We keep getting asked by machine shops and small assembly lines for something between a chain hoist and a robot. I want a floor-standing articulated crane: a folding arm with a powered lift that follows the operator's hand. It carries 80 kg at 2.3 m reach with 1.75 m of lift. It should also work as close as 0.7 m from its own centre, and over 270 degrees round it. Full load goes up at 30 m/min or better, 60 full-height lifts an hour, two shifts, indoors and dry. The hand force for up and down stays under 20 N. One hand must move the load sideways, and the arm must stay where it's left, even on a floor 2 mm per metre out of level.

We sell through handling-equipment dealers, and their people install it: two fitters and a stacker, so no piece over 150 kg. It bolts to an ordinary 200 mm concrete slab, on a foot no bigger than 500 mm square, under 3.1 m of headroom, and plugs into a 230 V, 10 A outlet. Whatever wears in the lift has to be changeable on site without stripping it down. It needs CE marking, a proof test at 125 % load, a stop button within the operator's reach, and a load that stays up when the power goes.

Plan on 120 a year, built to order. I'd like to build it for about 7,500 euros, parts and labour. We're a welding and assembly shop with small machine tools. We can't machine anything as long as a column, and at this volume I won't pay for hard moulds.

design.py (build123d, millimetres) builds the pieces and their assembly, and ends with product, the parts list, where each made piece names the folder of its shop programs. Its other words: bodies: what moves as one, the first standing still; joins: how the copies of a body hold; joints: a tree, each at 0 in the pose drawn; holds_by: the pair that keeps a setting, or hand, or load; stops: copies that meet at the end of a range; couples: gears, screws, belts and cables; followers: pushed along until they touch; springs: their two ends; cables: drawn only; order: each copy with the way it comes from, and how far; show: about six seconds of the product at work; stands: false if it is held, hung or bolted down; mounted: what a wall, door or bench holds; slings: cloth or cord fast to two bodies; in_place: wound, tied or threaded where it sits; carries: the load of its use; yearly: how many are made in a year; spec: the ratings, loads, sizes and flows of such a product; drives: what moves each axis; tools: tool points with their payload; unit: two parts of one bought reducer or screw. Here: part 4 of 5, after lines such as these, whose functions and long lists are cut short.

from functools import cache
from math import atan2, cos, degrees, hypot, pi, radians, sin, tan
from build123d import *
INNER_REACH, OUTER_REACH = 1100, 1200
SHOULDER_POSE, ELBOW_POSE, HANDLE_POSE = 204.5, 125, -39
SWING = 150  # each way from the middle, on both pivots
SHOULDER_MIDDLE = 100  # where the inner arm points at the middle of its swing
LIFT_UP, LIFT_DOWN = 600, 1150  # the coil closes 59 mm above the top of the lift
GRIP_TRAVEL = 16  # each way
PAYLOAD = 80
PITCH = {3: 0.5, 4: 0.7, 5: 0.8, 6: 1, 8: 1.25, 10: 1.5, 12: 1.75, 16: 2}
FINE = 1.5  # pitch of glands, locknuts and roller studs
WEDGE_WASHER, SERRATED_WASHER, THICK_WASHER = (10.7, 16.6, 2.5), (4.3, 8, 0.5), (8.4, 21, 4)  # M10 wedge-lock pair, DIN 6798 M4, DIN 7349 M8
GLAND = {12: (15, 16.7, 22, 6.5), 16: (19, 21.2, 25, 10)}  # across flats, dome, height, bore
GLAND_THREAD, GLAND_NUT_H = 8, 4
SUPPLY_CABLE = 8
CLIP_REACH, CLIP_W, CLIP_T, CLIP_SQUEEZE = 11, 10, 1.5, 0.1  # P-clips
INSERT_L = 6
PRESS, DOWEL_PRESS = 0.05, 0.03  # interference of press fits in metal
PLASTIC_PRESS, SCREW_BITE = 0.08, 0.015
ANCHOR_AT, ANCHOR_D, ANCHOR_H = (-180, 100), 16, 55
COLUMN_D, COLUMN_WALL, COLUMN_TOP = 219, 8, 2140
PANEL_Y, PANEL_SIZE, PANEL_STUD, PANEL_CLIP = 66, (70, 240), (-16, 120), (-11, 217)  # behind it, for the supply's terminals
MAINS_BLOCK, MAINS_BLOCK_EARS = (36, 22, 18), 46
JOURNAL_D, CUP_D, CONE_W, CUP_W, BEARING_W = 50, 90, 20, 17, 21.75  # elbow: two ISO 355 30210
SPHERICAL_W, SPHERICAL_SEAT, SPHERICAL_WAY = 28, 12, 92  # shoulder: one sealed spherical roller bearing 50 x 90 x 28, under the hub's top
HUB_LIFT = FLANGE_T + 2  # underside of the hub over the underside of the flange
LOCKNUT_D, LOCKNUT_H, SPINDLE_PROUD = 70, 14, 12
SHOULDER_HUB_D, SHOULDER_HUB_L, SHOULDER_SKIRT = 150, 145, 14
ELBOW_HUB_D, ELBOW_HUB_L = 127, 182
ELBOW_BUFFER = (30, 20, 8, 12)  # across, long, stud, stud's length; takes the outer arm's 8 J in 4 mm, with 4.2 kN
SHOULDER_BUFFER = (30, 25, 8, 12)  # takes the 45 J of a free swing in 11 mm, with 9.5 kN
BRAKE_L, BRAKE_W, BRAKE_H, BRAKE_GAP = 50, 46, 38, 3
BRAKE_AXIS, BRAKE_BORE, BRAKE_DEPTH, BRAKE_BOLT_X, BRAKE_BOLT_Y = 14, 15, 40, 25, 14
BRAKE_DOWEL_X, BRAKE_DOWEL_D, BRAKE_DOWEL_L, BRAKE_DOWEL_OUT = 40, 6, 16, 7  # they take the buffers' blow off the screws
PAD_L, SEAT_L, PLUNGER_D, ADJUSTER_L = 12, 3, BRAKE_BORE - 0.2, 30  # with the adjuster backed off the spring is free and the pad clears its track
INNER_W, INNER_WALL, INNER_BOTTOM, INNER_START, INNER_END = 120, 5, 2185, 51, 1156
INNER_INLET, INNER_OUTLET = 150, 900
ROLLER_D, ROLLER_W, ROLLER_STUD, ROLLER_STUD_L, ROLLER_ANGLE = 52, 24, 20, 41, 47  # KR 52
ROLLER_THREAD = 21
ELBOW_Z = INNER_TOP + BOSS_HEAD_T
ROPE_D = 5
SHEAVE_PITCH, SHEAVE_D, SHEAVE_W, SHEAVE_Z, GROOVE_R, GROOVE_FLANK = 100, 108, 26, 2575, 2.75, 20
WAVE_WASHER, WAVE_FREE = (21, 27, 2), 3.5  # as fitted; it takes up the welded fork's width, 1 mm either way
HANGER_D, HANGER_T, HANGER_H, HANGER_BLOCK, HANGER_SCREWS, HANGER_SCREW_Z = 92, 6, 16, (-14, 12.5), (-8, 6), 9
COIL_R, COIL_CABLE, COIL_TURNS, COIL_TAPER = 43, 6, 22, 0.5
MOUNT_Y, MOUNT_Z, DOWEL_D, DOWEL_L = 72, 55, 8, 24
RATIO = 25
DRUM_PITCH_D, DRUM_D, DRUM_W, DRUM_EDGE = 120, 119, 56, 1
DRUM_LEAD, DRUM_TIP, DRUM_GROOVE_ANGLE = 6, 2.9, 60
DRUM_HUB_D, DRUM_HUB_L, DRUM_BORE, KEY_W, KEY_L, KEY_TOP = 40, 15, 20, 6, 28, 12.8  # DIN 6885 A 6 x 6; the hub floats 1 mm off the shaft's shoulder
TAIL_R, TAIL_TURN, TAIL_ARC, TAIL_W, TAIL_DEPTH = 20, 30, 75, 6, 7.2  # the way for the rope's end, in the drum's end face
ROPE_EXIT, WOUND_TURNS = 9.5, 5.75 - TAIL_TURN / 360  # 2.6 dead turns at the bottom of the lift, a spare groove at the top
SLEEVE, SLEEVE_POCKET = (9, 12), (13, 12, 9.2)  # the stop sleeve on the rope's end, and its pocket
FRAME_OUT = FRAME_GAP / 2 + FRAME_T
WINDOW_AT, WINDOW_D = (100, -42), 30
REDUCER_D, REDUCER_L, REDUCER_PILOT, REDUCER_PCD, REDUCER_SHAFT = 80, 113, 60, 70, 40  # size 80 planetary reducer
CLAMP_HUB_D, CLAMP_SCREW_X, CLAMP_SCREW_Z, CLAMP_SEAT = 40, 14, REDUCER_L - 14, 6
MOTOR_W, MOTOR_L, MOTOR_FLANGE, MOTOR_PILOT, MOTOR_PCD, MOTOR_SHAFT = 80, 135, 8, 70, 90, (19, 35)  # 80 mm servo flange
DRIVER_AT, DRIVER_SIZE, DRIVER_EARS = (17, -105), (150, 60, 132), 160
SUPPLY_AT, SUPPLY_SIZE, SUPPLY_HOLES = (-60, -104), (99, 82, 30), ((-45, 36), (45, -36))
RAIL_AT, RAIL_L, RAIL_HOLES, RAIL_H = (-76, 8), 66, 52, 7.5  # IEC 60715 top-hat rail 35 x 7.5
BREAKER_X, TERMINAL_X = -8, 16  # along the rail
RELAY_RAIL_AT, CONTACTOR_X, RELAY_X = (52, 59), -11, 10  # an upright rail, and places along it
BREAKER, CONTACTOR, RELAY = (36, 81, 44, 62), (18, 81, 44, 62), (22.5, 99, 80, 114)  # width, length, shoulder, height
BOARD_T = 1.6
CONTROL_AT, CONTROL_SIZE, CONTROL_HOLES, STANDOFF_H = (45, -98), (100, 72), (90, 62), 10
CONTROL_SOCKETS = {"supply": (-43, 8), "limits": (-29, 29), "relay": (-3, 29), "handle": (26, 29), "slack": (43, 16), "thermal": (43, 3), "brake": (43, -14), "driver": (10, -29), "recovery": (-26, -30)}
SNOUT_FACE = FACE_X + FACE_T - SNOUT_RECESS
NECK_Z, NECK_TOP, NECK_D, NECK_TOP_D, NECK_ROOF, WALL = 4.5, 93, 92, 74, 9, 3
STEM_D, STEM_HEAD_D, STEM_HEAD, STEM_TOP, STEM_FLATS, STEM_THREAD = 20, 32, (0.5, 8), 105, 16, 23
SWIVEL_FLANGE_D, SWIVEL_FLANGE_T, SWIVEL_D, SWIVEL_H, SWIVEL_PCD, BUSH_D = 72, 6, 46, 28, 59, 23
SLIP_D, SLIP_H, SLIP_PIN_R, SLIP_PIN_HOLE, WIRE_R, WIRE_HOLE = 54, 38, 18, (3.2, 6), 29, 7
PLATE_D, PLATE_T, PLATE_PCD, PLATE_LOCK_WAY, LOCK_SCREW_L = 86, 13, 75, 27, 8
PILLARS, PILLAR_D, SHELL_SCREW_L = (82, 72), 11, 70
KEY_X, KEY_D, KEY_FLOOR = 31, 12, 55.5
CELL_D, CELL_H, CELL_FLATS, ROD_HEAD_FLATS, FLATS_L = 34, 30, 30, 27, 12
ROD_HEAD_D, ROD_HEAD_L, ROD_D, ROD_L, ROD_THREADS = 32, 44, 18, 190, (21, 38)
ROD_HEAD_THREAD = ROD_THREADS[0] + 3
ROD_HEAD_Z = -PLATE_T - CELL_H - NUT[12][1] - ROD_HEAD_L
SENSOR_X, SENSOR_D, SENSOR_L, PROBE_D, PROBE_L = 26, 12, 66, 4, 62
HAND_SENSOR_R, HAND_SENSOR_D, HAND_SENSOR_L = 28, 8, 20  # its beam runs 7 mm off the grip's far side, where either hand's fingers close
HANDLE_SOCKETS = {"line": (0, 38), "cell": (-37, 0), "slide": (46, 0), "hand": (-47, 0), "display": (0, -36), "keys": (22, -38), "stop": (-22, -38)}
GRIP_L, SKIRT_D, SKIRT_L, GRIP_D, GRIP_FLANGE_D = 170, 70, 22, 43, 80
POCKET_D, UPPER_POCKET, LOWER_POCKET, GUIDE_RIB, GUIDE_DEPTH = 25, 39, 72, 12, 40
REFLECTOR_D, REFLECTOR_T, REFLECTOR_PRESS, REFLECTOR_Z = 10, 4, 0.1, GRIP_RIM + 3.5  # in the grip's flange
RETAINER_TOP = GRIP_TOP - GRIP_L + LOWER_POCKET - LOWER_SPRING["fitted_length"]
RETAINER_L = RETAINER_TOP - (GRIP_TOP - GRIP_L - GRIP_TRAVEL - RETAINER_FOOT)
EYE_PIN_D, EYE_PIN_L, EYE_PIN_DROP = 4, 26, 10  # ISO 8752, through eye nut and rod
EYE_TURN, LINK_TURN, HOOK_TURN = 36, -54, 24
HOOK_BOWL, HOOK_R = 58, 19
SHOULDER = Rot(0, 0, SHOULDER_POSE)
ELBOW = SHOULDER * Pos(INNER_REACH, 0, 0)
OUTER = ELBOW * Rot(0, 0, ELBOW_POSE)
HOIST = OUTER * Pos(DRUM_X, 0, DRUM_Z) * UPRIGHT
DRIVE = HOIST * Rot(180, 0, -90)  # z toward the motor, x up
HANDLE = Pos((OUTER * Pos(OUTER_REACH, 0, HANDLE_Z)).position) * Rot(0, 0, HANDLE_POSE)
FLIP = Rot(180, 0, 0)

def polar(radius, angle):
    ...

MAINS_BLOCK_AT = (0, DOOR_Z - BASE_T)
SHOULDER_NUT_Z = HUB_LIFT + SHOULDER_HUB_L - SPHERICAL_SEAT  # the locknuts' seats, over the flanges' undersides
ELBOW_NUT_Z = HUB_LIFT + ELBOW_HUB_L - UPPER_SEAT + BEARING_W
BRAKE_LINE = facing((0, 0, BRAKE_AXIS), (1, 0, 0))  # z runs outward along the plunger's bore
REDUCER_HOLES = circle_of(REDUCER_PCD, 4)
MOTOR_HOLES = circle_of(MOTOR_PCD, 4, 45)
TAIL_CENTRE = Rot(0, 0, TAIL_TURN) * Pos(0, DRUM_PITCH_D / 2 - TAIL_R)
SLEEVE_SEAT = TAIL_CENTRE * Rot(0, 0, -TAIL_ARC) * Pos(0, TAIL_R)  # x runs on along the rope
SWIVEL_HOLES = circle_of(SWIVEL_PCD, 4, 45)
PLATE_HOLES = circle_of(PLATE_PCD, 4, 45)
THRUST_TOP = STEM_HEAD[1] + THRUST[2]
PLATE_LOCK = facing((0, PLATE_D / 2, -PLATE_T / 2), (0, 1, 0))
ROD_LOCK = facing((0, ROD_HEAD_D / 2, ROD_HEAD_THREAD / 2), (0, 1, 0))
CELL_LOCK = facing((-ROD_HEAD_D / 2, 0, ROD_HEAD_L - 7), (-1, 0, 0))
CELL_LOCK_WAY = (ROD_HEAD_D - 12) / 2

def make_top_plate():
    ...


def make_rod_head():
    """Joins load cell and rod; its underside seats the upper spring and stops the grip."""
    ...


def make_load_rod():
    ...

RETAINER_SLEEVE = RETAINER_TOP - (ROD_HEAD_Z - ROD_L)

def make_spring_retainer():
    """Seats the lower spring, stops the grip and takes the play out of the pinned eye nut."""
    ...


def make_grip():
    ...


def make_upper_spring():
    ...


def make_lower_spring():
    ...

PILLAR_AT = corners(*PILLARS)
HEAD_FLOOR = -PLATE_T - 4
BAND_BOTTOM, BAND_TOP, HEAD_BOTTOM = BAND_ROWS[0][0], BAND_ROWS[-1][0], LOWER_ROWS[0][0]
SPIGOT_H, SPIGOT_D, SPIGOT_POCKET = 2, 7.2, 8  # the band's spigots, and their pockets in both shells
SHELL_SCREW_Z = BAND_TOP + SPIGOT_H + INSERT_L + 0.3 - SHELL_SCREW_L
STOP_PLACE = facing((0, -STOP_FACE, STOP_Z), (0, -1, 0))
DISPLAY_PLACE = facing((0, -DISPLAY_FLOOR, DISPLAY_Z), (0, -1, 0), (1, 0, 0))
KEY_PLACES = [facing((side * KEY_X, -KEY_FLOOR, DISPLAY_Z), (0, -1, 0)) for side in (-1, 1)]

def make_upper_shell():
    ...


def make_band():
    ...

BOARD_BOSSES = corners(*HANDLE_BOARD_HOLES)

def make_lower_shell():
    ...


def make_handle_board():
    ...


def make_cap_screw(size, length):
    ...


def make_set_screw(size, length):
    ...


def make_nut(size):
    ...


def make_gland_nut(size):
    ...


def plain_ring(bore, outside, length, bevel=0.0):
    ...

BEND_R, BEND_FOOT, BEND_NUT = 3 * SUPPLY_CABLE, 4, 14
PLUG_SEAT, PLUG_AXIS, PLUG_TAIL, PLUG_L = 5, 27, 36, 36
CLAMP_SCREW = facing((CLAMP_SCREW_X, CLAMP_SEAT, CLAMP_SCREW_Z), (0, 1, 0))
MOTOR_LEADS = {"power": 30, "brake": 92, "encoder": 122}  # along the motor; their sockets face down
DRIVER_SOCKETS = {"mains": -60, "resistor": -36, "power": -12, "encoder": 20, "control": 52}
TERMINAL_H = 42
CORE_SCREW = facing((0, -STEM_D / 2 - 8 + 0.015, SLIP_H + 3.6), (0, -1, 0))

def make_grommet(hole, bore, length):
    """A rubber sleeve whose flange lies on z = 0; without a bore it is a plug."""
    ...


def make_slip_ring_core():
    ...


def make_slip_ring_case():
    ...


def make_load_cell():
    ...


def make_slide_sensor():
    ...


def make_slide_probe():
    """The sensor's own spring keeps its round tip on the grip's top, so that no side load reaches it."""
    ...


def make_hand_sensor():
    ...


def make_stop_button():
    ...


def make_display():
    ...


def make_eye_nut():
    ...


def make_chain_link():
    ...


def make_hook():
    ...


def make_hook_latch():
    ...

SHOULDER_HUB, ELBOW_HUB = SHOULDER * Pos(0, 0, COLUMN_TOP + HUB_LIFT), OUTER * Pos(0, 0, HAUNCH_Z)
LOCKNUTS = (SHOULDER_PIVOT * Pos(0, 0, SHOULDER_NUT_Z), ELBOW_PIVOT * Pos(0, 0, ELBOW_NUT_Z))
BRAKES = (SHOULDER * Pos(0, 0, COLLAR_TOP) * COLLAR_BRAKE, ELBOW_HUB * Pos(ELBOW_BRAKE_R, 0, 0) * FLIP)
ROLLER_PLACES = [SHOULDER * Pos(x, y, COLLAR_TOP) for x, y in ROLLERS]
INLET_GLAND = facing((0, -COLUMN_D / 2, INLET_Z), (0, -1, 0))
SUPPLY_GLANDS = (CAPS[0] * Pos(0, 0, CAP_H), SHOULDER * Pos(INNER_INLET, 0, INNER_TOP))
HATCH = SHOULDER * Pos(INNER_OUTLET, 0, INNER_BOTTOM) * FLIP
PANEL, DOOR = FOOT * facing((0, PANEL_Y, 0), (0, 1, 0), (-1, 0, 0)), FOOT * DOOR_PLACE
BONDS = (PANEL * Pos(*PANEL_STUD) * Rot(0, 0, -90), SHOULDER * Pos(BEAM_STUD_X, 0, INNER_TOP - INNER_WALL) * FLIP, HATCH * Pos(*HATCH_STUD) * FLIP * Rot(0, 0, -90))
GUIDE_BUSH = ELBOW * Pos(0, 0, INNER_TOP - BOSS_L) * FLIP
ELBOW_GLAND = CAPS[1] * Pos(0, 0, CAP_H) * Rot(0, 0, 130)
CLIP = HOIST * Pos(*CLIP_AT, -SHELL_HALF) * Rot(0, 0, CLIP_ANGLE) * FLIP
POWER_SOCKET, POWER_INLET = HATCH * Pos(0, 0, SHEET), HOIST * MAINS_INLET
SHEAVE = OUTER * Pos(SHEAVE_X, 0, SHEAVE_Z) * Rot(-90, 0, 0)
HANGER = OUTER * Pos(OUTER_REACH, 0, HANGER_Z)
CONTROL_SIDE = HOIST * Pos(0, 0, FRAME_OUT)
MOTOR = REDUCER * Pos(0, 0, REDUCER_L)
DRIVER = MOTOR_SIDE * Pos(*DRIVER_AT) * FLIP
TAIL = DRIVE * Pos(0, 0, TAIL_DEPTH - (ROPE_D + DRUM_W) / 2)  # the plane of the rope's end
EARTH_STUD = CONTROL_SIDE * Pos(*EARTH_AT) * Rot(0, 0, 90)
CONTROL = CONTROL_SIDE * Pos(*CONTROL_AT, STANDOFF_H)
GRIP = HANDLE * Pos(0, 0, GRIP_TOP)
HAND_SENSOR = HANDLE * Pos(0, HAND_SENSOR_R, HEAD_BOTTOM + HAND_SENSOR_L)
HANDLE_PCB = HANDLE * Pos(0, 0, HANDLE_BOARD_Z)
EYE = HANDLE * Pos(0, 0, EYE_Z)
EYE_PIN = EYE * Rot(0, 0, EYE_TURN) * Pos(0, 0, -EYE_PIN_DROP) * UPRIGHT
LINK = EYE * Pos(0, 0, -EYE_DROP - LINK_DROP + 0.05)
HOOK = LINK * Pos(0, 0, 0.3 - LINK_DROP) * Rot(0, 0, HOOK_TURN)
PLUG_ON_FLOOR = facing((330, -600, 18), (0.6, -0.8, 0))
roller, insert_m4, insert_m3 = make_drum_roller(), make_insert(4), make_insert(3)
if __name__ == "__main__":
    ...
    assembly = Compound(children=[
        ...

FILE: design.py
        HANDLE * Pos(0, 0, THRUST_TOP) * plain_ring(STEM_D + 0.02, BUSH_D + PRESS, SWIVEL_H - THRUST_TOP, 0.3),  # Swivel bush-1
        *[HANDLE * Pos(x, y, SWIVEL_FLANGE_T) * make_cap_screw(5, 16) for x, y in SWIVEL_HOLES],  # Swivel screw
        HANDLE * Pos(-WIRE_R, 0, SWIVEL_FLANGE_T) * make_grommet(WIRE_HOLE, WIRE_HOLE - 2, SWIVEL_FLANGE_T + PLATE_T),  # Wire grommet-1
        HANDLE * Pos(0, 0, SWIVEL_H) * make_slip_ring_core(),  # Slip ring core-1
        HANDLE * Pos(0, 0, SWIVEL_H) * make_slip_ring_case(),  # Slip ring case-1
        HANDLE * Pos(0, 0, SWIVEL_H) * CORE_SCREW * make_set_screw(4, 8),  # Core screw-1
        HANDLE * make_top_plate(),  # Top plate-1
        HANDLE * make_upper_shell(),  # Upper shell-1
        *[HANDLE * Pos(x, y, HEAD_FLOOR) * FLIP * make_cap_screw(4, 12) for x, y in PLATE_HOLES],  # Plate screw
        *[HANDLE * Pos(x, y, BAND_TOP + SPIGOT_H + 0.3) * FLIP * insert_m4 for x, y in PILLAR_AT],  # Head insert
        HANDLE * STOP_PLACE * make_stop_button(),  # Stop button-1
        HANDLE * STOP_PLACE * Pos(0, 0, -WALL - 2) * FLIP * make_gland_nut(16),  # Button nut-1
        HANDLE * make_band(),  # Band-1
        HANDLE * DISPLAY_PLACE * make_display(),  # Display-1
        *[HANDLE * place * plain_ring(0, KEY_D, 2, 0.5) for place in KEY_PLACES],  # Key
        HANDLE * make_lower_shell(),  # Lower shell-1
        *[HANDLE * Pos(x, y, SHELL_SCREW_Z) * FLIP * make_cap_screw(4, SHELL_SCREW_L) for x, y in PILLAR_AT],  # Head screw
        *[HANDLE_PCB * Pos(x, y) * insert_m3 for x, y in BOARD_BOSSES],  # Board insert
        HANDLE_PCB * make_handle_board(),  # Handle board-1
        *[HANDLE_PCB * Pos(x, y, BOARD_T) * make_cap_screw(3, 6) for x, y in BOARD_BOSSES],  # Handle board screw
        HANDLE * Pos(0, 0, -PLATE_T) * make_load_cell(),  # Load cell-1
        HANDLE * Pos(0, 0, ROD_HEAD_Z + ROD_HEAD_L) * make_nut(12),  # Cell nut-1
        HANDLE * Pos(0, 0, ROD_HEAD_Z) * make_rod_head(),  # Rod head-1
        HANDLE * Pos(0, 0, ROD_HEAD_Z) * Rot(0, 0, EYE_TURN) * make_load_rod(),  # Load rod-1
        HANDLE * PLATE_LOCK * Pos(0, 0, 12 / 2 + LOCK_SCREW_L - PLATE_D / 2 - SCREW_BITE) * make_set_screw(5, LOCK_SCREW_L),  # Lock screw-1
        HANDLE * Pos(0, 0, ROD_HEAD_Z) * ROD_LOCK * Pos(0, 0, -SCREW_BITE) * make_set_screw(5, LOCK_SCREW_L),  # Lock screw-2
        HANDLE * Pos(0, 0, ROD_HEAD_Z) * CELL_LOCK * Pos(0, 0, LOCK_SCREW_L - CELL_LOCK_WAY - SCREW_BITE) * make_set_screw(5, LOCK_SCREW_L),  # Lock screw-3
        HANDLE * Pos(SENSOR_X, 0, -PLATE_T) * make_slide_sensor(),  # Slide sensor-1
        GRIP * Pos(SENSOR_X, 0, 0) * make_slide_probe(),  # Slide probe-1
        GRIP * make_grip(),  # Grip-1
        HAND_SENSOR * make_hand_sensor(),  # Hand sensor-1
        GRIP * Pos(0, HAND_SENSOR_R, REFLECTOR_Z) * FLIP * plain_ring(0, REFLECTOR_D + REFLECTOR_PRESS, REFLECTOR_T, 0.3),  # Reflector-1
        GRIP * Pos(0, 0, -UPPER_POCKET) * make_upper_spring(),  # Upper spring-1
        HANDLE * Pos(0, 0, RETAINER_TOP) * make_lower_spring(),  # Lower spring-1
        HANDLE * Pos(0, 0, RETAINER_TOP) * make_spring_retainer(),  # Spring retainer-1
        EYE * Rot(0, 0, EYE_TURN) * make_eye_nut(),  # Eye nut-1
        EYE_PIN * Pos(0, 0, -EYE_PIN_L / 2) * plain_ring(0.6 * EYE_PIN_D, EYE_PIN_D + PRESS, EYE_PIN_L, 0.3),  # Eye pin-1
        LINK * Rot(0, 0, LINK_TURN) * make_chain_link(),  # Chain link-1
        HOOK * make_hook(),  # Hook-1
        HOOK * make_hook_latch(),  # Hook latch-1
    ])


# ================================================================ product
def at(frame, x=0, y=0, z=0):
    return [round(v, 3) for v in (frame * Pos(x, y, z)).position]


def way(frame, x=0, y=0, z=0):
    return [round(v, 6) for v in (frame * Pos(x, y, z)).position - frame.position]


def each(name, *numbers):
    """each("Gusset", 4) gives copies 1 to 4, each("Gusset", 2, 3) copies 2 to 3."""
    return [f"{name}-{k}" for k in range(numbers[0] if len(numbers) > 1 else 1, numbers[-1] + 1)]


def one(*names):
    return [name if name[-1].isdigit() else f"{name}-1" for name in names]


def made(name, material, finish, **more):
    return {name: {"folder": name.lower().replace(" ", "_"), "material": material, "finish": finish, **more}}


def bought(name, what, finish=None, **more):
    return {name: {"bought": what, **({"finish": finish} if finish else {}), **more}}


def thread(male, size, start, end, centre=(0, 0), pitch=None):
    return {"male": male, "d": size, "pitch": pitch or PITCH[size], "from": [*centre, start], "to": [*centre, end]}


def cross_thread(size, place, start, end):
    return {**thread(False, size, start, end), "from": at(place, z=start), "to": at(place, z=end)}


def put(names, frame=Location(), direction=(0, 0, 1), travel=60):
    return {"put": one(*([names] if isinstance(names, str) else names)) if names[0][0] != "@" else [names], "from": way(frame, *direction), "travel": travel}


def put_each(name, places, travel=30, first=1, direction=(0, 0, 1)):
    return [put(f"{name}-{first + k}", place, direction, travel) for k, place in enumerate(places)]


def group(name, steps, frame=Location(), direction=(0, 0, 1), travel=60):
    return [{"group": name, "steps": steps}, put("@" + name, frame, direction, travel)]


def joined(kind, first, *others):
    return [[*one(other, first), kind] for other in others]


def run(body, frame, *points):
    """Points of a cable on one body; a point may be followed by its heading."""
    return [[body, at(frame, *p[:3]), *([way(frame, *p[3:])] if p[3:] else [])] for p in points]


def through_gland(body, place, inward=False):
    points = [(0, 0, -GLAND_THREAD - 2, 0, 0, 1), (0, 0, GLAND[16][2] + 2, 0, 0, 1)]
    return run(body, place, *([(*p[:5], -1) for p in points[::-1]] if inward else points))


def plugged(body, frame, socket, rise=14, end=0):
    """The end of a lead that comes down into a board's socket."""
    return run(body, frame, (*socket, BOARD_T + rise, 0, 0, -1), (*socket, BOARD_T + end, 0, 0, -1))


def through_window(x, y):
    """From the motor's side of the hoist frame to the control side."""
    return run("outer arm", HOIST, *[(WINDOW_AT[0] + x, WINDOW_AT[1] + y, z, 0, 0, 1) for z in (-FRAME_OUT - 8, FRAME_OUT + 6)])


def back(*runs):
    return [[*point[:2], *[[-v for v in heading] for heading in point[2:]]] for part in runs[::-1] for point in part[::-1]]


def on_panel(*points):
    return run("column", PANEL, *points)


def over_hatch(*points):
    return run("inner arm", HATCH * FLIP, *points)


def on_control(*points):
    return run("outer arm", CONTROL_SIDE, *points)


def on_hoist(*points):
    return run("outer arm", HOIST, *points)


def from_driver(socket):
    return run("outer arm", DRIVER, (DRIVER_SOCKETS[socket], -8, DRIVER_SIZE[2] + 10, 0, 0, 1))


def to_motor(socket):
    return run("outer arm", MOTOR, (-MOTOR_W / 2 - 10, 0, MOTOR_LEADS[socket], 1, 0, 0))


def to_control(socket, end=0):
    return plugged("outer arm", CONTROL, CONTROL_SOCKETS[socket], end=end)


def in_head(*points):
    return run("handle", HANDLE, *points)


def to_handle(socket, rise=10):
    return plugged("handle", HANDLE_PCB, HANDLE_SOCKETS[socket], rise)


def spare_turn(socket, angle, z=-54, radius=9):
    """A turn of spare lead, then its socket: it is plugged while the lower shell is held 50 mm down, with the board in reach."""
    over = HANDLE * Pos(*HANDLE_SOCKETS[socket], z) * Rot(0, 0, angle)
    return run("handle", over, *[(radius + x, 4 - k, up) for k in range(5) for x, up in [polar(radius, 180 + 90 * k)]]) + to_handle(socket)


def through_clip(*ys):
    return run("outer arm", CLIP, *[(CLIP_REACH, y, SUPPLY_CABLE / 2 + CLIP_T, 0, -1, 0) for y in ys])


def cable(d, *runs, finish="black rubber"):
    return {"d": d, "finish": finish, "through": [point for part in runs for point in part]}


GREY, BLACK, YELLOW, RED = "#b9b4a2 paint", "#131418 plastic", "#e2a13c paint", "#8e2a22 paint"
S235, S355, ALLOY, AL, AL_SHEET = "mild steel S235", "structural steel S355", "alloy steel 42CrMo4", "aluminium 6061-T6", "aluminium 5052-H32"
MOTOR_NAME = "AC servo motor 230 V 750 W 2.39 N m 3000 rpm with 24 V holding brake of 3.2 N m and multi-turn encoder"
REDUCER_NAME = f"planetary reducer size 80, {RATIO}:1, 110 N m"
ROPE_PER_DEGREE = pi * DRUM_PITCH_D / 360
SHOULDER_RANGE = [SHOULDER_MIDDLE - SWING - SHOULDER_POSE, SHOULDER_MIDDLE + SWING - SHOULDER_POSE]
ELBOW_RANGE = [-SWING - ELBOW_POSE, SWING - ELBOW_POSE]
WORLD, BELOW = Location(), (0, 0, -1)
BROWN, BLUE, EARTH, LEAD = "#6b3d1e rubber", "#1f4fa8 rubber", "#8fb02a rubber", "#6d7075 rubber"
LIVE_X, NEUTRAL_X, EARTH_X = (RAIL_AT[0] + x for x in (BREAKER_X - 9, BREAKER_X + 9, TERMINAL_X))
BREAKER_IN, BREAKER_OUT, EARTH_IN, EARTH_OUT = (RAIL_AT[1] + y for y in (-40.5, 40.5, -24, 24))
SUPPLY_STEP = (SUPPLY_AT[1] + SUPPLY_SIZE[1] / 2 - 14, SUPPLY_SIZE[2] - 8)  # y and z of the power supply's terminals
TERMINAL_TOP = 9  # of the control board's plug-in terminals
STRIPPED, SPLIT = (-84, -92, 48, 0, 1, 0), (112, 14, 30, 0, -1, 0)  # where the supply cable and the driver's feed lose their sheaths
CONTACTOR_Y, RELAY_Y = (RELAY_RAIL_AT[1] + x for x in (CONTACTOR_X, RELAY_X))
CONTACTOR_IN, CONTACTOR_OUT, RELAY_IN, RELAY_OUT = (RELAY_RAIL_AT[0] + side * device[1] / 2 for device in (CONTACTOR, RELAY) for side in (-1, 1))
MAINS_POLES = [(MAINS_BLOCK[0] / 3 * k, colour) for k, colour in ((-1, EARTH), (0, BLUE), (1, BROWN))]
MAINS_IN, MAINS_OUT = (MAINS_BLOCK_AT[1] + side * MAINS_BLOCK[1] / 2 for side in (-1, 1))
LEAD_END, RISER_END = (8, 116, 16, -0.3, 1, 0), (0, PANEL_CLIP[1] - CLIP_W, SUPPLY_CABLE / 2 + CLIP_T, 0, 1, 0)  # where the cables in the column lose their sheaths
LUG_END = (-17, 0, 2.2, 1, 0, 0)
SHOULDER_BEARING_NAME = "sealed spherical roller bearing BS2-2210-2RS, 50 x 90 x 28"
LIMIT_NAME = "geared cam limit switch 1:6 with slow, upper, lower and final contacts, positive-opening, 24 V 2 A"
SLIDE_NAME = "linear position sensor 40 mm with spring-return plunger, 5 V"
SOCKET_THREADS = [thread(True, 16, 0, -GLAND_THREAD, pitch=FINE), thread(True, 12, PLUG_SEAT, 14, pitch=1)]
PLUG_THREADS = [thread(False, 12, 0, 9, pitch=1)]
HOOK_POINT = at(HOOK, 0, 0, 8 - HOOK_BOWL - HOOK_R)


def brake_steps(k):
    line = BRAKES[k - 1] * BRAKE_LINE
    return [
        *group(f"brake {k}", [
            put(f"Brake block-{k}"), put(each("Brake dowel", 2 * k - 1, 2 * k), BRAKES[k - 1], BELOW), put(f"Adjuster nut-{k}", line), put(f"Brake adjuster-{k}", line),
            *[put(f"{name}-{k}", line, BELOW) for name in ("Spring seat", "Brake spring", "Brake pad")]], BRAKES[k - 1]),
        put(each("Brake screw", 2 * k - 1, 2 * k), BRAKES[k - 1])]


def bond(k):
    return [f"Bonding {part}-{k}" for part in ("lug", "washer", "screw")]


def bond_steps(k):
    return [put(copy, BONDS[k - 1], travel=130) for copy in bond(k)]


def cap_steps(k, gland):
    return [put(f"Locknut-{k}"), put(f"Pivot cap-{k}"), put(each("Cap screw", 4 * k - 3, 4 * k)), put(gland)]


product = {
    "name": "Articulated jib crane with servo rope hoist, 80 kg",
    "yearly": 120,
    "pieces": {name: piece for entry in [
        *[made(name, S235, GREY) for name in (
            "Base plate", "Gusset", "Head plate", "Terminal panel", "Column door", "Stop block", "Inner beam", "Hatch", "End plate", "Post", "Brace", "Collar", "Roller guard", "Stop dog",
            "Outer beam", "Haunch side", "Haunch sole", "Nose cheek", "Far cheek", "Nose sole", "Nose strip", "Hoist stub", "Hoist bracket")],
        *[made(name, S355, GREY) for name in ("Column tube", "Shoulder hub", "Elbow hub", "Elbow boss")],
        made("Shoulder spindle", ALLOY, "zinc steel", threads=[thread(True, JOURNAL_D, SHOULDER_NUT_Z + 1, HUB_LIFT + SHOULDER_HUB_L + SPINDLE_PROUD, pitch=FINE)]),
        made("Elbow spindle", ALLOY, "zinc steel", threads=[thread(True, JOURNAL_D, ELBOW_NUT_Z + 1, HUB_LIFT + ELBOW_HUB_L + SPINDLE_PROUD, pitch=FINE)]),
        *[made(name, AL, "#16171a anodised aluminium") for name in ("Pivot cap", "Face plate")],
        made("Brake block", AL, "#16171a anodised aluminium", threads=[cross_thread(8, BRAKE_LINE, BRAKE_DEPTH, BRAKE_L)]),
        *[made(name, AL, "aluminium") for name in ("Motor plate", "Bearing plate")],
        made("Brake pad", "phenolic laminate", "brown plastic"),
        *[made(name, "free-cutting steel 11SMnPb30", "zinc steel") for name in ("Spring seat", "Sheave spacer", "Axle sleeve", "Rope keeper", "Frame tie")],
        *[made(name, "spring steel", "blackened steel") for name in ("Brake spring", "Upper spring", "Lower spring")],
        *[made(name, "acetal (POM)", "white plastic") for name in ("Sheave", "Drum roller")],
        made("Fairlead", "case-hardening steel 16MnCr5", "blackened steel"),
        *[made(name, S235, "zinc steel") for name in ("Drum flange", "Tail flange", "Tail plate")],
        made("Service cover", AL_SHEET, "aluminium"),
        *[made(name, "acetal (POM)", BLACK) for name in ("Rope guide", "Grip")],
        *[made(name, "steel C45", "zinc steel") for name in ("Drum", "Drum stub", "Swivel cup")],
        made("Roller eccentric", "steel C45", "blackened steel"),
        made("Top plate", "steel C45", "zinc steel", threads=[cross_thread(5, PLATE_LOCK, -PLATE_LOCK_WAY, 12 / 2 - PLATE_D / 2)]),
        made("Sheave axle", "steel C45", GREY),
        made("Swivel stem", ALLOY, "zinc steel"),
        made("Rod head", "steel C45", "zinc steel", threads=[thread(False, 16, 0, ROD_HEAD_THREAD), cross_thread(5, ROD_LOCK, 0, -LOCK_SCREW_L), cross_thread(5, CELL_LOCK, 0, -CELL_LOCK_WAY)]),
        made("Load rod", ALLOY, "zinc steel", threads=[thread(True, 16, 4, ROD_THREADS[0]), thread(True, 16, -ROD_L - 4, -ROD_L - ROD_THREADS[1])]),
        made("Spring retainer", "steel C45", "zinc steel", threads=[thread(False, 16, -RETAINER_SLEEVE, -RETAINER_L)]),
        *[made(name, "PA12", BLACK) for name in ("Coil hanger", "Neck", "Band")],
        made("Hoist shell", "aluminium A356", "#131418 paint"),
        *[made(name, AL_SHEET, "#55585a paint") for name in ("Motor hood", "Hood lid", "Shoulder cover", "Elbow cover")],
        made("Control cover", "ABS", "#0e1424 plastic"),
        *[made(name, "PA12", YELLOW) for name in ("Upper shell", "Lower shell")],
        *[made(name, "FR4", "green plastic") for name in ("Control board", "Handle board")],
        # the studs are M16 x 190 anchors bonded in the slab, which their nuts draw against; only what stands above it is listed
        bought("Anchor stud", f"ROD M16x{ANCHOR_H}"), bought("Anchor washer", "ISO7089 M16"), bought("Anchor nut", "ISO4032 M16"),
        bought("Mains plug", "mains plug 230 V 10 A with earth", BLACK, material="PVC", grams=50),
        *[bought(name, f"polyurethane rubber buffer {across} x {length}, 90 Shore A, with M{stud} x {reach} stud", "black rubber", material="rubber", grams=grams, threads=[thread(True, stud, 0, -reach)])
          for name, (across, length, stud, reach), grams in (("Buffer", ELBOW_BUFFER, 32), ("Shoulder buffer", SHOULDER_BUFFER, 36))],
        bought("Inlet gland", "GLAND M16", "#9a9a92 plastic"), bought("Supply gland", "GLAND M16", BLACK), bought("Signal gland", "GLAND M12", BLACK),
        bought("Elbow gland", "swivel elbow cable gland M16x1.5, 90 degrees", BLACK, material="PA6", grams=14, threads=SOCKET_THREADS[:1]),
        bought("Guide bush", "bell-mouthed cable entry bush M16x1.5, without clamp", "chrome", material="brass", grams=30, threads=SOCKET_THREADS[:1]),
        *[bought(name, f"P-clip cable clamp {size} mm", BLACK, material="PA6", grams=1, flexible=True) for name, size in (("Cable clip", SUPPLY_CABLE), ("Coil clip", COIL_CABLE))],
        bought("Mains terminals", "shrouded terminal block, 2 poles and earth, 4 mm2, 400 V 24 A", "white plastic", material="PA6", grams=25),
        *[bought(name, f"M12 S-coded panel connector, {kind}, 2 poles and earth, 250 V 12 A", "blackened steel", material="brass", grams=20, threads=SOCKET_THREADS) for name, kind in (("Power socket", "female"), ("Power inlet", "male"))],
        *[bought(name, f"M12 S-coded cable connector, {kind}, 2 poles and earth, 250 V 12 A", "chrome", material="brass", grams=35, threads=PLUG_THREADS) for name, kind in (("Power plug", "male"), ("Power coupler", "female"))],
        bought("Socket nut", "gland locknut M16x1.5", material="brass", grams=3, threads=[thread(False, 16, 0, GLAND_NUT_H, pitch=FINE)]),
        *[bought(name, "panel nut M16x1", material="brass", grams=3, threads=[thread(False, 16, 0, GLAND_NUT_H, pitch=1)]) for name in ("Button nut", "Switch nut")],
        *[bought(name, f"ISO4762 M{size}x{length}", "blackened steel") for name, size, length in (
            ("Spindle screw", 10, 30), ("Cap screw", 4, 16), ("Brake screw", 8, 40), ("Brake adjuster", 8, ADJUSTER_L), ("Keeper screw", 5, 12), ("Hanger screw", 4, 10),
            ("Mount screw", 8, 25), ("Face screw", 6, 20), ("Tie screw", 8, 20), ("Reducer screw", 6, 20), ("Motor screw", 6, 20), ("Limit screw", 4, 12),
            ("Driver screw", 4, 12), ("Supply screw", 3, 8), ("Earth screw", 4, 10), ("Control board screw", 3, 6), ("Shell screw", 5, 35), ("Hood screw", 4, 8), ("Bonding screw", 4, 6), ("Swivel screw", 5, 16),
            ("Clamp screw", 4, 16), ("Plate screw", 4, 12), ("Head screw", 4, SHELL_SCREW_L), ("Handle board screw", 3, 6),
            ("Hatch screw", 4, 10), ("Clip screw", 4, 8), ("Fairlead screw", 4, 10), ("Slack screw", 4, 25), ("Terminal screw", 4, 8), ("Coil screw", 4, 8), ("Service screw", 4, 8), ("Loop screw", 4, 8))],
        bought("Rail screw", "ISO7380 M4x10"), bought("Guide screw", "ISO7380 M4x16"), bought("Cover screw", "ISO7380 M4x12"), bought("Rope screw", "ISO7380 M5x12"), bought("Door screw", "ISO7380 M5x12"), bought("Core screw", "ISO4026 M4x8"),
        bought("Lock screw", f"ISO4026 M5x{LOCK_SCREW_L}"), bought("Flange screw", "ISO7380 M4x10"), bought("Wire grommet", "rubber sleeve grommet 5 x 7", "black rubber", material="rubber", grams=0.5),
        bought("Adjuster nut", "ISO4032 M8"), bought("Roller nut", "ISO4032 M20x1.5", "blackened steel"), bought("Axle nut", "ISO7040 M12"), bought("Cell nut", "ISO4035 M12"),
        bought("Window grommet", "rubber sleeve grommet 26 x 30", "black rubber", material="rubber", grams=3),
        bought("Cover washer", "EPDM sealing washer 4.2 x 9 x 1.5", "black rubber", material="rubber EPDM", grams=0.1),
        bought("Tie washer", "thick washer DIN 7349 M8, 8.4 x 21 x 4", "zinc steel", material="steel", grams=9),
        bought("Neck circlip", "circlip DIN 471 20 x 1.2", "blackened steel", material="spring steel", grams=1.3),
        bought("Wave washer", f"wave spring washer {WAVE_WASHER[0]} x {WAVE_WASHER[1]} x 0.4, {WAVE_FREE} high when free, 80 N at {WAVE_WASHER[2]}", "blackened steel", material="spring steel", grams=0.7),
        bought("Axle washer", "large washer ISO 7093 M12, 13 x 37 x 3", "zinc steel", material="steel", grams=22),
        bought("Neck washer", "wedge-lock washer pair M10", "zinc steel", material="steel", grams=2.3), bought("Mount dowel", f"ISO2338 {DOWEL_D}x{DOWEL_L}"),
        bought("Brake dowel", f"ISO2338 {BRAKE_DOWEL_D}x{BRAKE_DOWEL_L}"),
        *[bought(name, f"INSERT M4x{INSERT_L}") for name in ("Hanger insert", "Fairlead insert", "Coil insert", "Head insert")], bought("Board insert", f"INSERT M3x{INSERT_L}"),
        bought("Shoulder bearing inner", SHOULDER_BEARING_NAME, material="steel", grams=440), bought("Shoulder bearing outer", SHOULDER_BEARING_NAME, material="steel", grams=260),
        bought("Bearing cone", "tapered roller bearing 30210", material="steel", grams=360), bought("Bearing cup", "tapered roller bearing 30210", material="steel", grams=180),
        bought("Shaft seal", "shaft seal DIN 3760 60x90x8 NBR", "black rubber", material="rubber NBR", grams=40),
        bought("Locknut", "bearing locknut M50x1.5 with lock screws", "blackened steel", material="steel", grams=190, threads=[thread(False, JOURNAL_D, 0, LOCKNUT_H, pitch=FINE)]),
        bought("Roller stud", "track roller bearing KR 52 X, cylindrical ring", material="steel", grams=220, threads=[thread(True, ROLLER_STUD, ROLLER_THREAD - ROLLER_STUD_L, -ROLLER_STUD_L, pitch=FINE)]),
        bought("Roller ring", "track roller bearing KR 52 X, cylindrical ring", material="steel", grams=240),
        *[bought(f"Sheave bearing {ring}", "BEARING 6002") for ring in ("inner", "outer")], *[bought(f"Drum bearing {ring}", "BEARING 6003") for ring in ("inner", "outer")],
        bought("Signal socket", "M12 panel socket, 8 poles, keyed", "blackened steel", material="brass", grams=18, threads=SOCKET_THREADS),
        bought("Signal plug", "M12 angled plug, 8 poles, keyed", BLACK, material="TPU", grams=20, threads=PLUG_THREADS),
        bought("Hoist plug", "M12 straight plug, 8 poles, keyed", BLACK, material="TPU", grams=18, threads=PLUG_THREADS),
        bought("Coiled cable", "coiled PUR cable 8 x 0.25 mm2", "black rubber", material="TPU", grams=280, flexible=True),
        bought("Reducer case", REDUCER_NAME, "blackened steel", material="steel", grams=1700, threads=[
            *[thread(False, 6, 0, 12, hole) for hole in REDUCER_HOLES], *[thread(False, 6, REDUCER_L, REDUCER_L - 15, hole) for hole in MOTOR_HOLES]]),
        bought("Reducer output", REDUCER_NAME, material="steel", grams=750),
        bought("Reducer input", REDUCER_NAME, material="steel", grams=350, threads=[cross_thread(4, CLAMP_SCREW, -CLAMP_SEAT - 1, -CLAMP_SEAT - 14)]),
        bought("Drum key", f"parallel key DIN 6885 A {KEY_W}x{KEY_W}x{KEY_L}", material="steel", grams=8),
        bought("Motor stator", MOTOR_NAME, "black paint", material="aluminium", grams=2200), bought("Motor rotor", MOTOR_NAME, material="steel", grams=800),
        bought("Limit switch", LIMIT_NAME, "#d8b020 plastic", material="PA6", grams=180),
        bought("Limit shaft", LIMIT_NAME, material="steel", grams=30),
        bought("Slack switch", "slack-rope switch with wide roller lever, 24 V 1 A", BLACK, material="PA6", grams=45),
        bought("Recovery switch", "key switch 16 mm with spring return, 1 NO and 1 NC, 24 V 3 A", "chrome", material="zinc", grams=25, threads=[thread(True, 16, 0, -12, pitch=1)]),
        bought("Safety relay", "two-channel safety relay 24 V with cross-fault detection and monitored reset, 2 instant and 2 delayed contacts", "#e0c020 plastic", material="PA6", grams=230),
        bought("Contactor", "contactor 2-pole 230 V 20 A, coil 24 V 2 W with suppressor", "white plastic", material="PA6", grams=130),
        bought("Servo driver", "servo driver 230 V 750 W, 5 A rated, 15 A peak, with 24 V logic supply, two-channel safe torque off, limit and speed-limit inputs, brake contact and fan", "#34373c plastic", material="aluminium", grams=1000),
        bought("Braking resistor", "aluminium-housed braking resistor 47 ohm 100 W with thermal switch", "#b89a3c anodised aluminium", material="aluminium", grams=115),
        bought("Power supply", "enclosed power supply 230 V to 24 V 2.2 A 50 W", "aluminium", material="aluminium", grams=230),
        bought("Mounting rail", f"DIN rail 35 x 7.5 x {RAIL_L}", "zinc steel", material="steel", grams=22),
        bought("Circuit breaker", "circuit breaker 2-pole 230 V C10", "white plastic", material="PA6", grams=220),
        bought("Earth terminal", "rail earth terminal 4 mm2, 4 ways", "#7fae2c plastic", material="PA6", grams=20),
        *[bought(f"{name} lug", "ring terminal M4 1.5 to 2.5 mm2", material="copper", grams=1) for name in ("Earth", "Bonding")],
        *[bought(f"{name} washer", "serrated lock washer DIN 6798 M4", "zinc steel", material="steel", grams=0.2) for name in ("Earth", "Bonding", "Hatch", "Loop")],
        bought("Standoff", f"hexagon standoff M3x{STANDOFF_H} male-female", material="brass", grams=2, threads=[thread(True, 3, 0, -6), thread(False, 3, STANDOFF_H, STANDOFF_H - 7)]),
        bought("Rope terminal", "swage stud M10 for 5 mm wire rope", material="stainless steel 316", grams=40, threads=[thread(True, 10, 0, -20)]),
        bought("Rope sleeve", f"stop sleeve for 5 mm wire rope, swaged to {SLEEVE[0]} x {SLEEVE[1]}, 7 kN", material="copper", grams=5),
        bought("Thrust race", "thrust ball bearing 51104", material="steel", grams=26), bought("Thrust seat", "thrust ball bearing 51104", material="steel", grams=12),
        bought("Swivel bush", "wrapped plain bush 20 x 23 x 10", material="phosphor bronze", grams=8),
        bought("Slip ring core", "through-bore slip ring 20 mm, 8 ways 2 A", material="aluminium", grams=50, threads=[cross_thread(4, CORE_SCREW, 0, -8)]),
        bought("Slip ring case", "through-bore slip ring 20 mm, 8 ways 2 A", "#2a2c30 plastic", material="PC", grams=110),
        bought("Load cell", "in-line tension load cell 200 kg M12", material="stainless steel 304", grams=190, threads=[thread(True, 12, 0, PLATE_T - 0.5), thread(True, 12, -CELL_H, -CELL_H - 20)]),
        bought("Slide sensor", SLIDE_NAME, "#2a2c30 plastic", material="aluminium", grams=20, threads=[thread(True, 6, 0, 8)]),
        bought("Slide probe", SLIDE_NAME, material="stainless steel 304", grams=7),
        bought("Hand sensor", f"retro-reflective photoelectric sensor with smooth {HAND_SENSOR_D} mm barrel, 24 V, NPN open collector", material="stainless steel 304", grams=8),
        bought("Reflector", f"round press-in reflector {REFLECTOR_D} mm", "white plastic", material="acrylic", grams=0.4),
        bought("Stop button", "emergency stop switch 16 mm, 2 NC, 24 V 3 A", "#b3271e plastic", material="PC", grams=16, threads=[thread(True, 16, 0, -12, pitch=1)]),
        bought("Display", "backlit LCD display module 5 V, I2C", "#c4d45a plastic", material="glass", grams=8),
        bought("Key", "membrane key switch 12 mm", BLACK, material="PET", grams=1),
        bought("Eye nut", f"grade 8 lifting eye nut M16, 500 kg, with {EYE_PIN_D} mm pin hole", RED, material="steel", grams=140, threads=[thread(False, 16, 0, -22)]),
        bought("Eye pin", f"slotted spring pin ISO 8752, {EYE_PIN_D} x {EYE_PIN_L}", "blackened steel", material="spring steel", grams=1.6),
        bought("Chain link", "grade 8 chain connecting link 10 mm", RED, material="steel", grams=85),
        bought("Hook", "grade 8 eye hook with latch, 500 kg", RED, material="steel", grams=240), bought("Hook latch", "grade 8 eye hook with latch, 500 kg", "zinc steel", material="steel", grams=5),
    ] for name, piece in entry.items()},
    "bodies": {
        "column": one("Base plate"),
        "inner arm": [
            *one("Shoulder hub", "Inner beam", "End plate", "Elbow boss", "Post", "Brace", "Collar", "Stop dog", "Shoulder bearing outer", "Pivot cap", "Elbow spindle", "Locknut-2",
                 "Brake block", "Brake pad", "Brake spring", "Spring seat", "Brake adjuster", "Adjuster nut", "Hatch", "Power socket", "Power plug", "Guide bush", "Stop block-2", "Shoulder cover", "Elbow cover"),
            *[copy for name in ("Roller guard", "Roller eccentric", "Roller stud", "Roller nut", "Bearing cone", "Brake screw", "Brake dowel", "Buffer", "Supply gland") for copy in each(name, 2)],
            *each("Cap screw", 4), *each("Hatch washer", 4), *each("Hatch screw", 4), *each("Loop washer", 8), *each("Loop screw", 8), *each("Spindle screw", 7, 12), *bond(2), *bond(3)],
        "roller 1": ["Roller ring-1"], "roller 2": ["Roller ring-2"],
        "outer arm": [
            *one("Elbow hub", "Outer beam", "Haunch sole", "Nose cheek", "Far cheek", "Nose sole", "Hoist stub", "Hoist bracket", "Shaft seal", "Pivot cap-2", "Brake block-2", "Brake pad-2",
                 "Brake spring-2", "Spring seat-2", "Brake adjuster-2", "Adjuster nut-2", "Sheave axle", "Sheave spacer", "Axle sleeve", "Wave washer", "Axle washer", "Axle nut",
                 "Rope keeper", "Keeper screw", "Coil hanger", "Coil insert", "Coil clip", "Coil screw", "Fairlead", "Recovery switch", "Switch nut",
                 "Signal gland", "Signal socket", "Signal plug", "Signal socket-3", "Hoist plug", "Elbow gland", "Cable clip", "Clip screw", "Power inlet", "Power coupler",
                 "Face plate", "Motor plate", "Bearing plate", "Reducer case", "Motor stator", "Drum bearing outer", "Limit switch", "Slack switch", "Service cover",
                 "Servo driver", "Braking resistor", "Power supply", "Circuit breaker", "Contactor", "Safety relay", "Earth terminal", "Earth lug", "Earth washer", "Earth screw",
                 "Control board", "Hoist shell", "Rope guide", "Control cover", "Motor hood", "Hood lid"),
            *[copy for name in ("Haunch side", "Nose strip", "Bearing cup", "Sheave bearing inner", "Hanger insert", "Hanger screw", "Fairlead insert", "Fairlead screw",
                                "Mount dowel", "Supply screw", "Mounting rail", "Slack screw", "Service screw", "Guide screw", "Window grommet") for copy in each(name, 2)],
            *[copy for name in ("Frame tie", "Drum roller") for copy in each(name, 3)],
            *[copy for name in ("Mount screw", "Reducer screw", "Motor screw", "Limit screw", "Rail screw", "Shell screw", "Standoff", "Control board screw", "Hood screw") for copy in each(name, 4)],
            *[copy for name in ("Face screw", "Tie washer", "Tie screw", "Driver screw", "Cover washer", "Cover screw") for copy in each(name, 6)],
            *each("Cap screw", 5, 8), *each("Brake screw", 3, 4), *each("Brake dowel", 3, 4)],
        "sheave": [*one("Sheave"), *each("Sheave bearing outer", 2)],
        "drum": [*one("Drum", "Reducer output", "Drum key", "Drum stub", "Drum bearing inner", "Limit shaft", "Drum flange", "Tail flange", "Rope sleeve", "Tail plate"), *each("Rope screw", 2), *each("Flange screw", 8)],

        "rotor": one("Motor rotor", "Reducer input", "Clamp screw"),
        "rope end": one("Rope terminal", "Neck washer", "Neck circlip", "Neck", "Swivel stem", "Thrust race", "Slip ring core", "Core screw", "Coiled cable", "Signal socket-2", "Signal plug-2", "Socket nut",
                        "Coil insert-2", "Coil clip-2", "Coil screw-2"),
        "handle": [
            *one("Swivel cup", "Thrust seat", "Swivel bush", "Wire grommet", "Slip ring case", "Top plate", "Upper shell", "Stop button", "Button nut", "Band", "Display", "Lower shell", "Handle board",
                 "Load cell", "Cell nut", "Rod head", "Load rod", "Slide sensor", "Hand sensor", "Upper spring", "Lower spring", "Spring retainer", "Eye nut", "Eye pin", "Chain link", "Hook", "Hook latch"),
            *each("Key", 2), *each("Lock screw", 3), *[copy for name in ("Swivel screw", "Plate screw", "Head insert", "Head screw", "Board insert", "Handle board screw") for copy in each(name, 4)]],
        "grip": one("Grip", "Reflector"), "probe": one("Slide probe"),
    },
    "joins": [
        # MIG fillet welds
        *joined("weld", "Base plate", "Terminal panel", "Column tube", *each("Gusset", 4)), *joined("weld", "Column tube", "Head plate", *each("Gusset", 4)), *joined("weld", "Head plate", "Stop block"),
        *joined("weld", "Inner beam", "Shoulder hub", "End plate", "Elbow boss", "Post", "Brace", "Stop dog", "Stop block-2"),
        *joined("weld", "Shoulder hub", "Stop dog"), *joined("weld", "Post", "Brace", "Collar"), *joined("weld", "Collar", *each("Roller guard", 2)),
        *joined("weld", "Elbow hub", "Outer beam", "Hoist stub", "Haunch sole", *each("Haunch side", 2)), *joined("weld", "Hoist stub", "Hoist bracket"),
        *joined("weld", "Outer beam", "Nose sole", *each("Haunch side", 2), "Nose cheek", "Far cheek"), *joined("weld", "Haunch sole", *each("Haunch side", 2)),
        *[join for side in ("Nose cheek", "Far cheek") for join in joined("weld", side, "Nose sole", *each("Nose strip", 2))],
        *joined("weld", "Motor hood", "Hood lid"),  # TIG
        *joined("press", "Shoulder hub", "Shoulder bearing outer"), *joined("press", "Elbow hub", "Shaft seal", *each("Bearing cup", 2)),
        *joined("press", "Sheave", *each("Sheave bearing outer", 2)), *joined("press", "Face plate", *each("Mount dowel", 2)),
        *joined("press", "Brake block", *each("Brake dowel", 2)), *joined("press", "Brake block-2", *each("Brake dowel", 3, 4)),
        *joined("press", "Eye pin", "Eye nut", "Load rod"), *joined("press", "Grip", "Reflector"),
        # the rubber grommets are pushed in by hand and hold by their squeeze
        *joined("press", "Drum stub", "Drum", "Drum bearing inner"), *joined("press", "Bearing plate", "Drum bearing outer", "Window grommet-2"), *joined("press", "Motor plate", "Window grommet"),
        # the knurled inserts are melted in with a hot tip
        *joined("press", "Coil hanger", *each("Hanger insert", 2), *each("Fairlead insert", 2), "Coil insert"), *joined("press", "Neck", "Coil insert-2"),
        *joined("press", "Upper shell", *each("Head insert", 4)), *joined("press", "Lower shell", *each("Board insert", 4)),
        *joined("press", "Swivel cup", "Swivel bush", "Wire grommet"),
        *joined("clamp", "Reducer input", "Motor rotor"), *joined("clamp", "Coil clip-2", "Coiled cable"),
        *joined("snap", "Mounting rail", "Circuit breaker", "Earth terminal"), *joined("snap", "Mounting rail-2", "Contactor", "Safety relay"),
        *joined("snap", "Swivel stem", "Neck circlip"), *joined("glue", "Band", "Display", *each("Key", 2)), *joined("glue", "Lower shell", "Hand sensor"),
        *joined("linked", "Chain link", "Eye nut", "Hook"),
    ],
    "joints": [
        {"name": "shoulder", "type": "hinge", "on": "column", "moves": "inner arm", "at": at(LOCKNUTS[0], z=-SPHERICAL_W / 2), "axis": [0, 0, 1], "range": SHOULDER_RANGE, "holds_by": ["Brake pad-1", "Column tube-1"]},
        *[{"name": f"roller {k + 1}", "type": "hinge", "on": "inner arm", "moves": f"roller {k + 1}", "at": at(place, z=ROLLER_W / 2), "axis": [0, 0, 1]} for k, place in enumerate(ROLLER_PLACES)],
        {"name": "elbow", "type": "hinge", "on": "inner arm", "moves": "outer arm", "at": at(ELBOW_HUB), "axis": [0, 0, 1], "range": ELBOW_RANGE, "holds_by": ["Brake pad-2", "Elbow spindle-1"]},
        {"name": "drum", "type": "hinge", "on": "outer arm", "moves": "drum", "at": at(DRIVE), "axis": way(DRIVE, z=1), "range": [-LIFT_UP / ROPE_PER_DEGREE, LIFT_DOWN / ROPE_PER_DEGREE]},
        {"name": "rotor", "type": "hinge", "on": "outer arm", "moves": "rotor", "at": at(MOTOR), "axis": way(DRIVE, z=1)},
        {"name": "sheave", "type": "hinge", "on": "outer arm", "moves": "sheave", "at": at(SHEAVE), "axis": way(SHEAVE, z=1)},
        # the geared limit switch ends the lift; the load can also swing on its rope
        {"name": "lift", "type": "cord", "on": "outer arm", "moves": "rope end", "at": at(HANGER, z=HANGER_H / 2), "axis": [0, 0, -1], "range": [-LIFT_UP, LIFT_DOWN]},
        {"name": "swivel", "type": "hinge", "on": "rope end", "moves": "handle", "at": at(HANDLE, z=THRUST_TOP), "axis": [0, 0, 1]},
        {"name": "grip", "type": "slide", "on": "handle", "moves": "grip", "at": at(GRIP, z=-GRIP_L / 2), "axis": [0, 0, 1], "range": [-GRIP_TRAVEL, GRIP_TRAVEL]},
        {"name": "probe", "type": "slide", "on": "handle", "moves": "probe", "at": at(GRIP, SENSOR_X, 0, PROBE_L - 10), "axis": [0, 0, 1], "range": [-GRIP_TRAVEL, GRIP_TRAVEL]},
    ],
    "stops": [
        *[{"joint": "shoulder", "at": end, "between": ["Stop dog-1", f"Shoulder buffer-{k + 1}"]} for k, end in enumerate(SHOULDER_RANGE)],
        *[{"joint": "elbow", "at": end, "between": ["Brake block-2", f"Buffer-{k + 1}"]} for k, end in enumerate(ELBOW_RANGE)],
        {"joint": "grip", "at": GRIP_TRAVEL, "between": ["Grip-1", "Rod head-1"]}, {"joint": "grip", "at": -GRIP_TRAVEL, "between": ["Grip-1", "Spring retainer-1"]},
    ],
    "couples": [
        {"follows": "lift", "drive": "drum", "ratio": ROPE_PER_DEGREE, "drum": "Drum-1"},
        {"follows": "rotor", "drive": "drum", "ratio": RATIO, "between": ["Reducer input-1", "Reducer output-1"], "unit": True},
    ],
    "followers": [{"joint": "probe", "between": ["Slide probe-1", "Grip-1"], "toward": -1}],
    "drives": [{"joint": "drum", "by": ["Motor stator-1", "Motor rotor-1"], "rated": 56, "peak": 110, "speed": 640, "brake": True}],
    "tools": [{"on": "Hook-1", "at": HOOK_POINT, "payload_kg": PAYLOAD}],
    "carries": [{"on": ["Hook-1"], "newtons": round(9.81 * PAYLOAD)}],
    "springs": [
        {"copy": "Upper spring-1", "from": ["grip", at(GRIP, z=-UPPER_POCKET)], "to": ["handle", at(HANDLE, z=ROD_HEAD_Z)]},
        {"copy": "Lower spring-1", "from": ["handle", at(HANDLE, z=RETAINER_TOP)], "to": ["grip", at(GRIP, z=LOWER_POCKET - GRIP_L)]},
    ],
    "slings": [["Coiled cable-1", "outer arm", "rope end"]],  # a retractile cord, whose turns open and close and which never comes taut
    # Mains, 230 V 10 A, from an outlet with a 30 mA residual-current device: plug, terminals in the column's foot, socket in the hatch, elbow, hoist's inlet,
    #   breaker C10; from there the power supply (3 x 0.75 mm2) and, through the contactor, the servo driver (3 x 1.5 mm2).
    #   Only the supply cable's own earth core crosses the pivots. It feeds a stud on the column from the terminals there, studs on inner beam and hatch from
    #   the socket, and the hoist frame's stud from the rail terminal; bright, screwed seats carry it on to shell, hood and outer arm.
    # 24 V 2.2 A: power supply to the control board, fused 2 A there; about 1 A for brake, safety relay, contactor, the driver's logic, switches and handle.
    # 5 V 0.3 A: a step-down converter on each board, for its controller, the load cell's amplifier, the slide sensor and the display.
    # Motor (5 A, 15 A peak): servo driver, 4 x 1 mm2.  Encoder: servo driver, 3 screened pairs.  Braking resistor: servo driver, 2 x 1 mm2.
    # Stop button: each of its two contacts lies in its own channel of the safety relay, by way of slip ring, coiled cable and signal lead.
    #   The resistor's thermal switch lies in the second channel too. The relay stays off until a key resets it.
    #   Its instant contact has the driver stop the load (in 0.1 s) and apply the brake; 0.3 s later the others cut both safe-torque inputs, brake and contactor.
    # Brake (24 V 0.45 A, spring-applied), 2 x 0.5 mm2: fed through the relay and the driver's own brake contact in series, so that any trip
    #   of the driver applies it without the controller; a zener clamp lets it close in about 25 ms.
    # Limit switch (24 V), 6 x 0.25 mm2: slow, upper and lower contacts go straight to the driver's inputs. The slow one caps the speed at 100 mm/s over the last
    #   150 mm, so that the hoist stops 5 mm past a limit (34 mm from full speed). The final one opens 12 mm above the top; it feeds the relay's delayed contacts,
    #   so it cuts torque, brake and contactor without delay, and stops a runaway in 40 mm, 7 mm before the coil closes.
    # Recovery switch, 4 x 0.5 mm2: while its key is held, one contact bridges the final limit and the other opens the driver's up input: the hoist can only lower.
    # Slack-rope switch, 2 x 0.5 mm2: in series with the lower contact.
    # Load cell, slide sensor, hand sensor, display and keys: handle board, which talks to the control board over RS-485, as this does to the driver;
    #   the driver stops by itself when its bus falls silent. A hand counts only when the beam, first seen clear, is broken.
    "cables": [
        # wire rope, 5 mm, 19 x 7, rotation-resistant, made up with its stud and its sleeve: its end and its turns on the drum, then the run over the sheave
        cable(ROPE_D, run("drum", TAIL * SLEEVE_SEAT, (SLEEVE[1], 0, 0), (0, 0, 0)), run("drum", TAIL * TAIL_CENTRE, *[(*polar(TAIL_R, angle), 0) for angle in (40, 65)]),
              run("drum", DRIVE, *[(*polar(DRUM_PITCH_D / 2, 30 * k), ROPE_EXIT + DRUM_LEAD * k / 12) for k in range(-round(12 * WOUND_TURNS), 1)]), finish="blackened steel"),
        cable(ROPE_D, run("outer arm", DRIVE, (DRUM_PITCH_D / 2, 0, ROPE_EXIT, 0, 1, 0), (DRUM_PITCH_D / 2, SNOUT_FACE + 10, ROPE_EXIT - 1, 0, 1, 0)),
              run("outer arm", SHEAVE, *[(*polar(SHEAVE_PITCH / 2, a), 0, *polar(1, a + 90), 0) for a in (-90, -60, -30, 0)]), run("outer arm", HANGER, (0, 0, HANGER_H / 2, *BELOW)),
              run("rope end", HANDLE, (0, 0, STEM_TOP + WEDGE_WASHER[2] + TERMINAL_H, *BELOW)), finish="blackened steel"),
        # supply, 3 x 1.5 mm2: the lead to the terminals in the column's foot, and their cores
        cable(SUPPLY_CABLE, run("column", PLUG_ON_FLOOR, (0, 0, 0, *BELOW)), run("column", WORLD, (230, -440, 4, -0.6, 0.8, 0), (110, -280, 14), (25, -185, 78)), through_gland("column", INLET_GLAND, True),
              on_panel((22, 64, -96), (59, 49, -31), (48, 63, 9), (18, 99, 17), LEAD_END)),
        *[cable(3, on_panel(LEAD_END, (x, MAINS_IN - 12, 10, 0, 1, 0), (x, MAINS_IN, 10, 0, 1, 0)), finish=colour) for x, colour in MAINS_POLES],
        *[cable(3, on_panel((x, MAINS_OUT, 10, 0, 1, 0), RISER_END), finish=colour) for x, colour in MAINS_POLES],
        # robot cable for 360 degrees of twist a metre: up the column, and along the inner beam to the hatch
        cable(SUPPLY_CABLE, on_panel(RISER_END, (0, PANEL_SIZE[1] + 4, *RISER_END[2:])),
              run("column", WORLD, (0, 0, 480, 0, 0, 1), (0, 0, COLUMN_TOP - 60, 0, 0, 1), (0, 0, COLUMN_TOP + SHOULDER_HUB_L, 0, 0, 1)), through_gland("inner arm", SUPPLY_GLANDS[0]),
              run("inner arm", SHOULDER, (32, 0, 2396, 1, 0, 0), (105, 0, 2376)), through_gland("inner arm", SUPPLY_GLANDS[1], True),
              run("inner arm", SHOULDER, (INNER_INLET + 60, 0, INNER_BOTTOM + 50, 1, 0, 0), (INNER_OUTLET - 60, 0, INNER_BOTTOM + 60, 1, 0, 0)), run("inner arm", POWER_SOCKET, (0, 0, -GLAND_THREAD, 0, 0, 1))),
        # from the hatch through the elbow, where 0.7 m of it shares the twist, and round the hoist; its connectors are wired on after threading
        cable(SUPPLY_CABLE, run("inner arm", POWER_SOCKET, (0, 0, PLUG_SEAT + PLUG_L, 0, 0, 1)),
              run("inner arm", SHOULDER, ((INNER_OUTLET + INNER_REACH) / 2, 0, INNER_BOTTOM - 92, 1, 0, 0)), through_gland("inner arm", GUIDE_BUSH, True),
              run("inner arm", ELBOW, (0, 0, ELBOW_Z + ELBOW_HUB_L, 0, 0, 1)),
              run("outer arm", ELBOW_GLAND, (0, 0, -GLAND_THREAD, 0, 0, 1), *[(BEND_R + x, 0, BEND_FOOT + z, z, 0, -x) for x, z in (polar(BEND_R, angle) for angle in (180, 135, 90))], (BEND_R + BEND_NUT, 0, BEND_FOOT + BEND_R, 1, 0, 0)),
              run("outer arm", OUTER, (-72, 70, 2586)), through_clip(6, -6),
              run("outer arm", OUTER, (-146, 76, 2680), (-185, 20, 2724), (-245, -55, 2742), (-385, -62, 2738), (-486, -60, 2660), (-522, -60, 2510), (-504, -42, 2400), (-452, -12, 2334)),
              run("outer arm", POWER_INLET, (0, 0, PLUG_SEAT + PLUG_L, *BELOW))),
        cable(SUPPLY_CABLE, run("outer arm", POWER_INLET, (0, 0, -GLAND_THREAD, *BELOW)), on_hoist((-111, -155, 6), (-126, -138, 36), (-124, -130, 76), (-100, -122, 97)), on_control(STRIPPED)),
        cable(3, on_control(STRIPPED, (LIVE_X, BREAKER_IN - 14, 34, 0, 1, 0), (LIVE_X, BREAKER_IN, 34, 0, 1, 0)), finish=BROWN),
        cable(3, on_control(STRIPPED, (NEUTRAL_X, BREAKER_IN - 14, 34, 0, 1, 0), (NEUTRAL_X, BREAKER_IN, 34, 0, 1, 0)), finish=BLUE),
        cable(3, on_control(STRIPPED, (-66, -56, 40), (EARTH_X, EARTH_IN - 14, 24, 0, 1, 0), (EARTH_X, EARTH_IN, 24, 0, 1, 0)), finish=EARTH),
        cable(3, on_control((EARTH_X, EARTH_OUT, 16, 0, 1, 0)), run("outer arm", EARTH_STUD, LUG_END), finish=EARTH),
        # earth leads, 1.5 mm2, to the studs of column, inner beam and hatch
        cable(3, on_panel((MAINS_POLES[0][0], MAINS_IN, 5, 0, -1, 0)), run("column", BONDS[0], LUG_END), finish=EARTH),
        cable(3, run("inner arm", POWER_SOCKET, (0, 0, -GLAND_THREAD, *BELOW)), over_hatch((18, -10, 32), (76, -26, 42), (70, -38, 80), (0, -34, 98), (-18, -12, 108)), run("inner arm", BONDS[1], LUG_END), finish=EARTH),
        cable(3, run("inner arm", POWER_SOCKET, (0, 0, -GLAND_THREAD, *BELOW)), over_hatch((6, 8, 24), (20, 18, 24), (24, 17, 10)), run("inner arm", BONDS[2], LUG_END), finish=EARTH),
        # breaker to contactor, and on to the servo driver
        *[cable(3, on_control((x, BREAKER_OUT, 28, 0, 1, 0), (x + 16, CONTACTOR_Y + bow, 30), (CONTACTOR_IN - 14, CONTACTOR_Y + y, 30, 1, 0, 0), (CONTACTOR_IN, CONTACTOR_Y + y, 30, 1, 0, 0)), finish=colour)
          for x, bow, y, colour in ((LIVE_X, 24, 4.5, BROWN), (NEUTRAL_X, 14, -4.5, BLUE))],
        *[cable(3, on_control((CONTACTOR_OUT, CONTACTOR_Y + y, 30, 1, 0, 0), (SPLIT[0] + y, CONTACTOR_Y - 14, 30, 0, -1, 0), SPLIT), finish=colour) for y, colour in ((4.5, BROWN), (-4.5, BLUE))],
        cable(3, on_control((EARTH_X, EARTH_OUT, 24, 0, 1, 0), (-44, 43, 22), (0, 35, 18, 1, 0, 0), (90, 35, 20, 1, 0, 0), SPLIT), finish=EARTH),
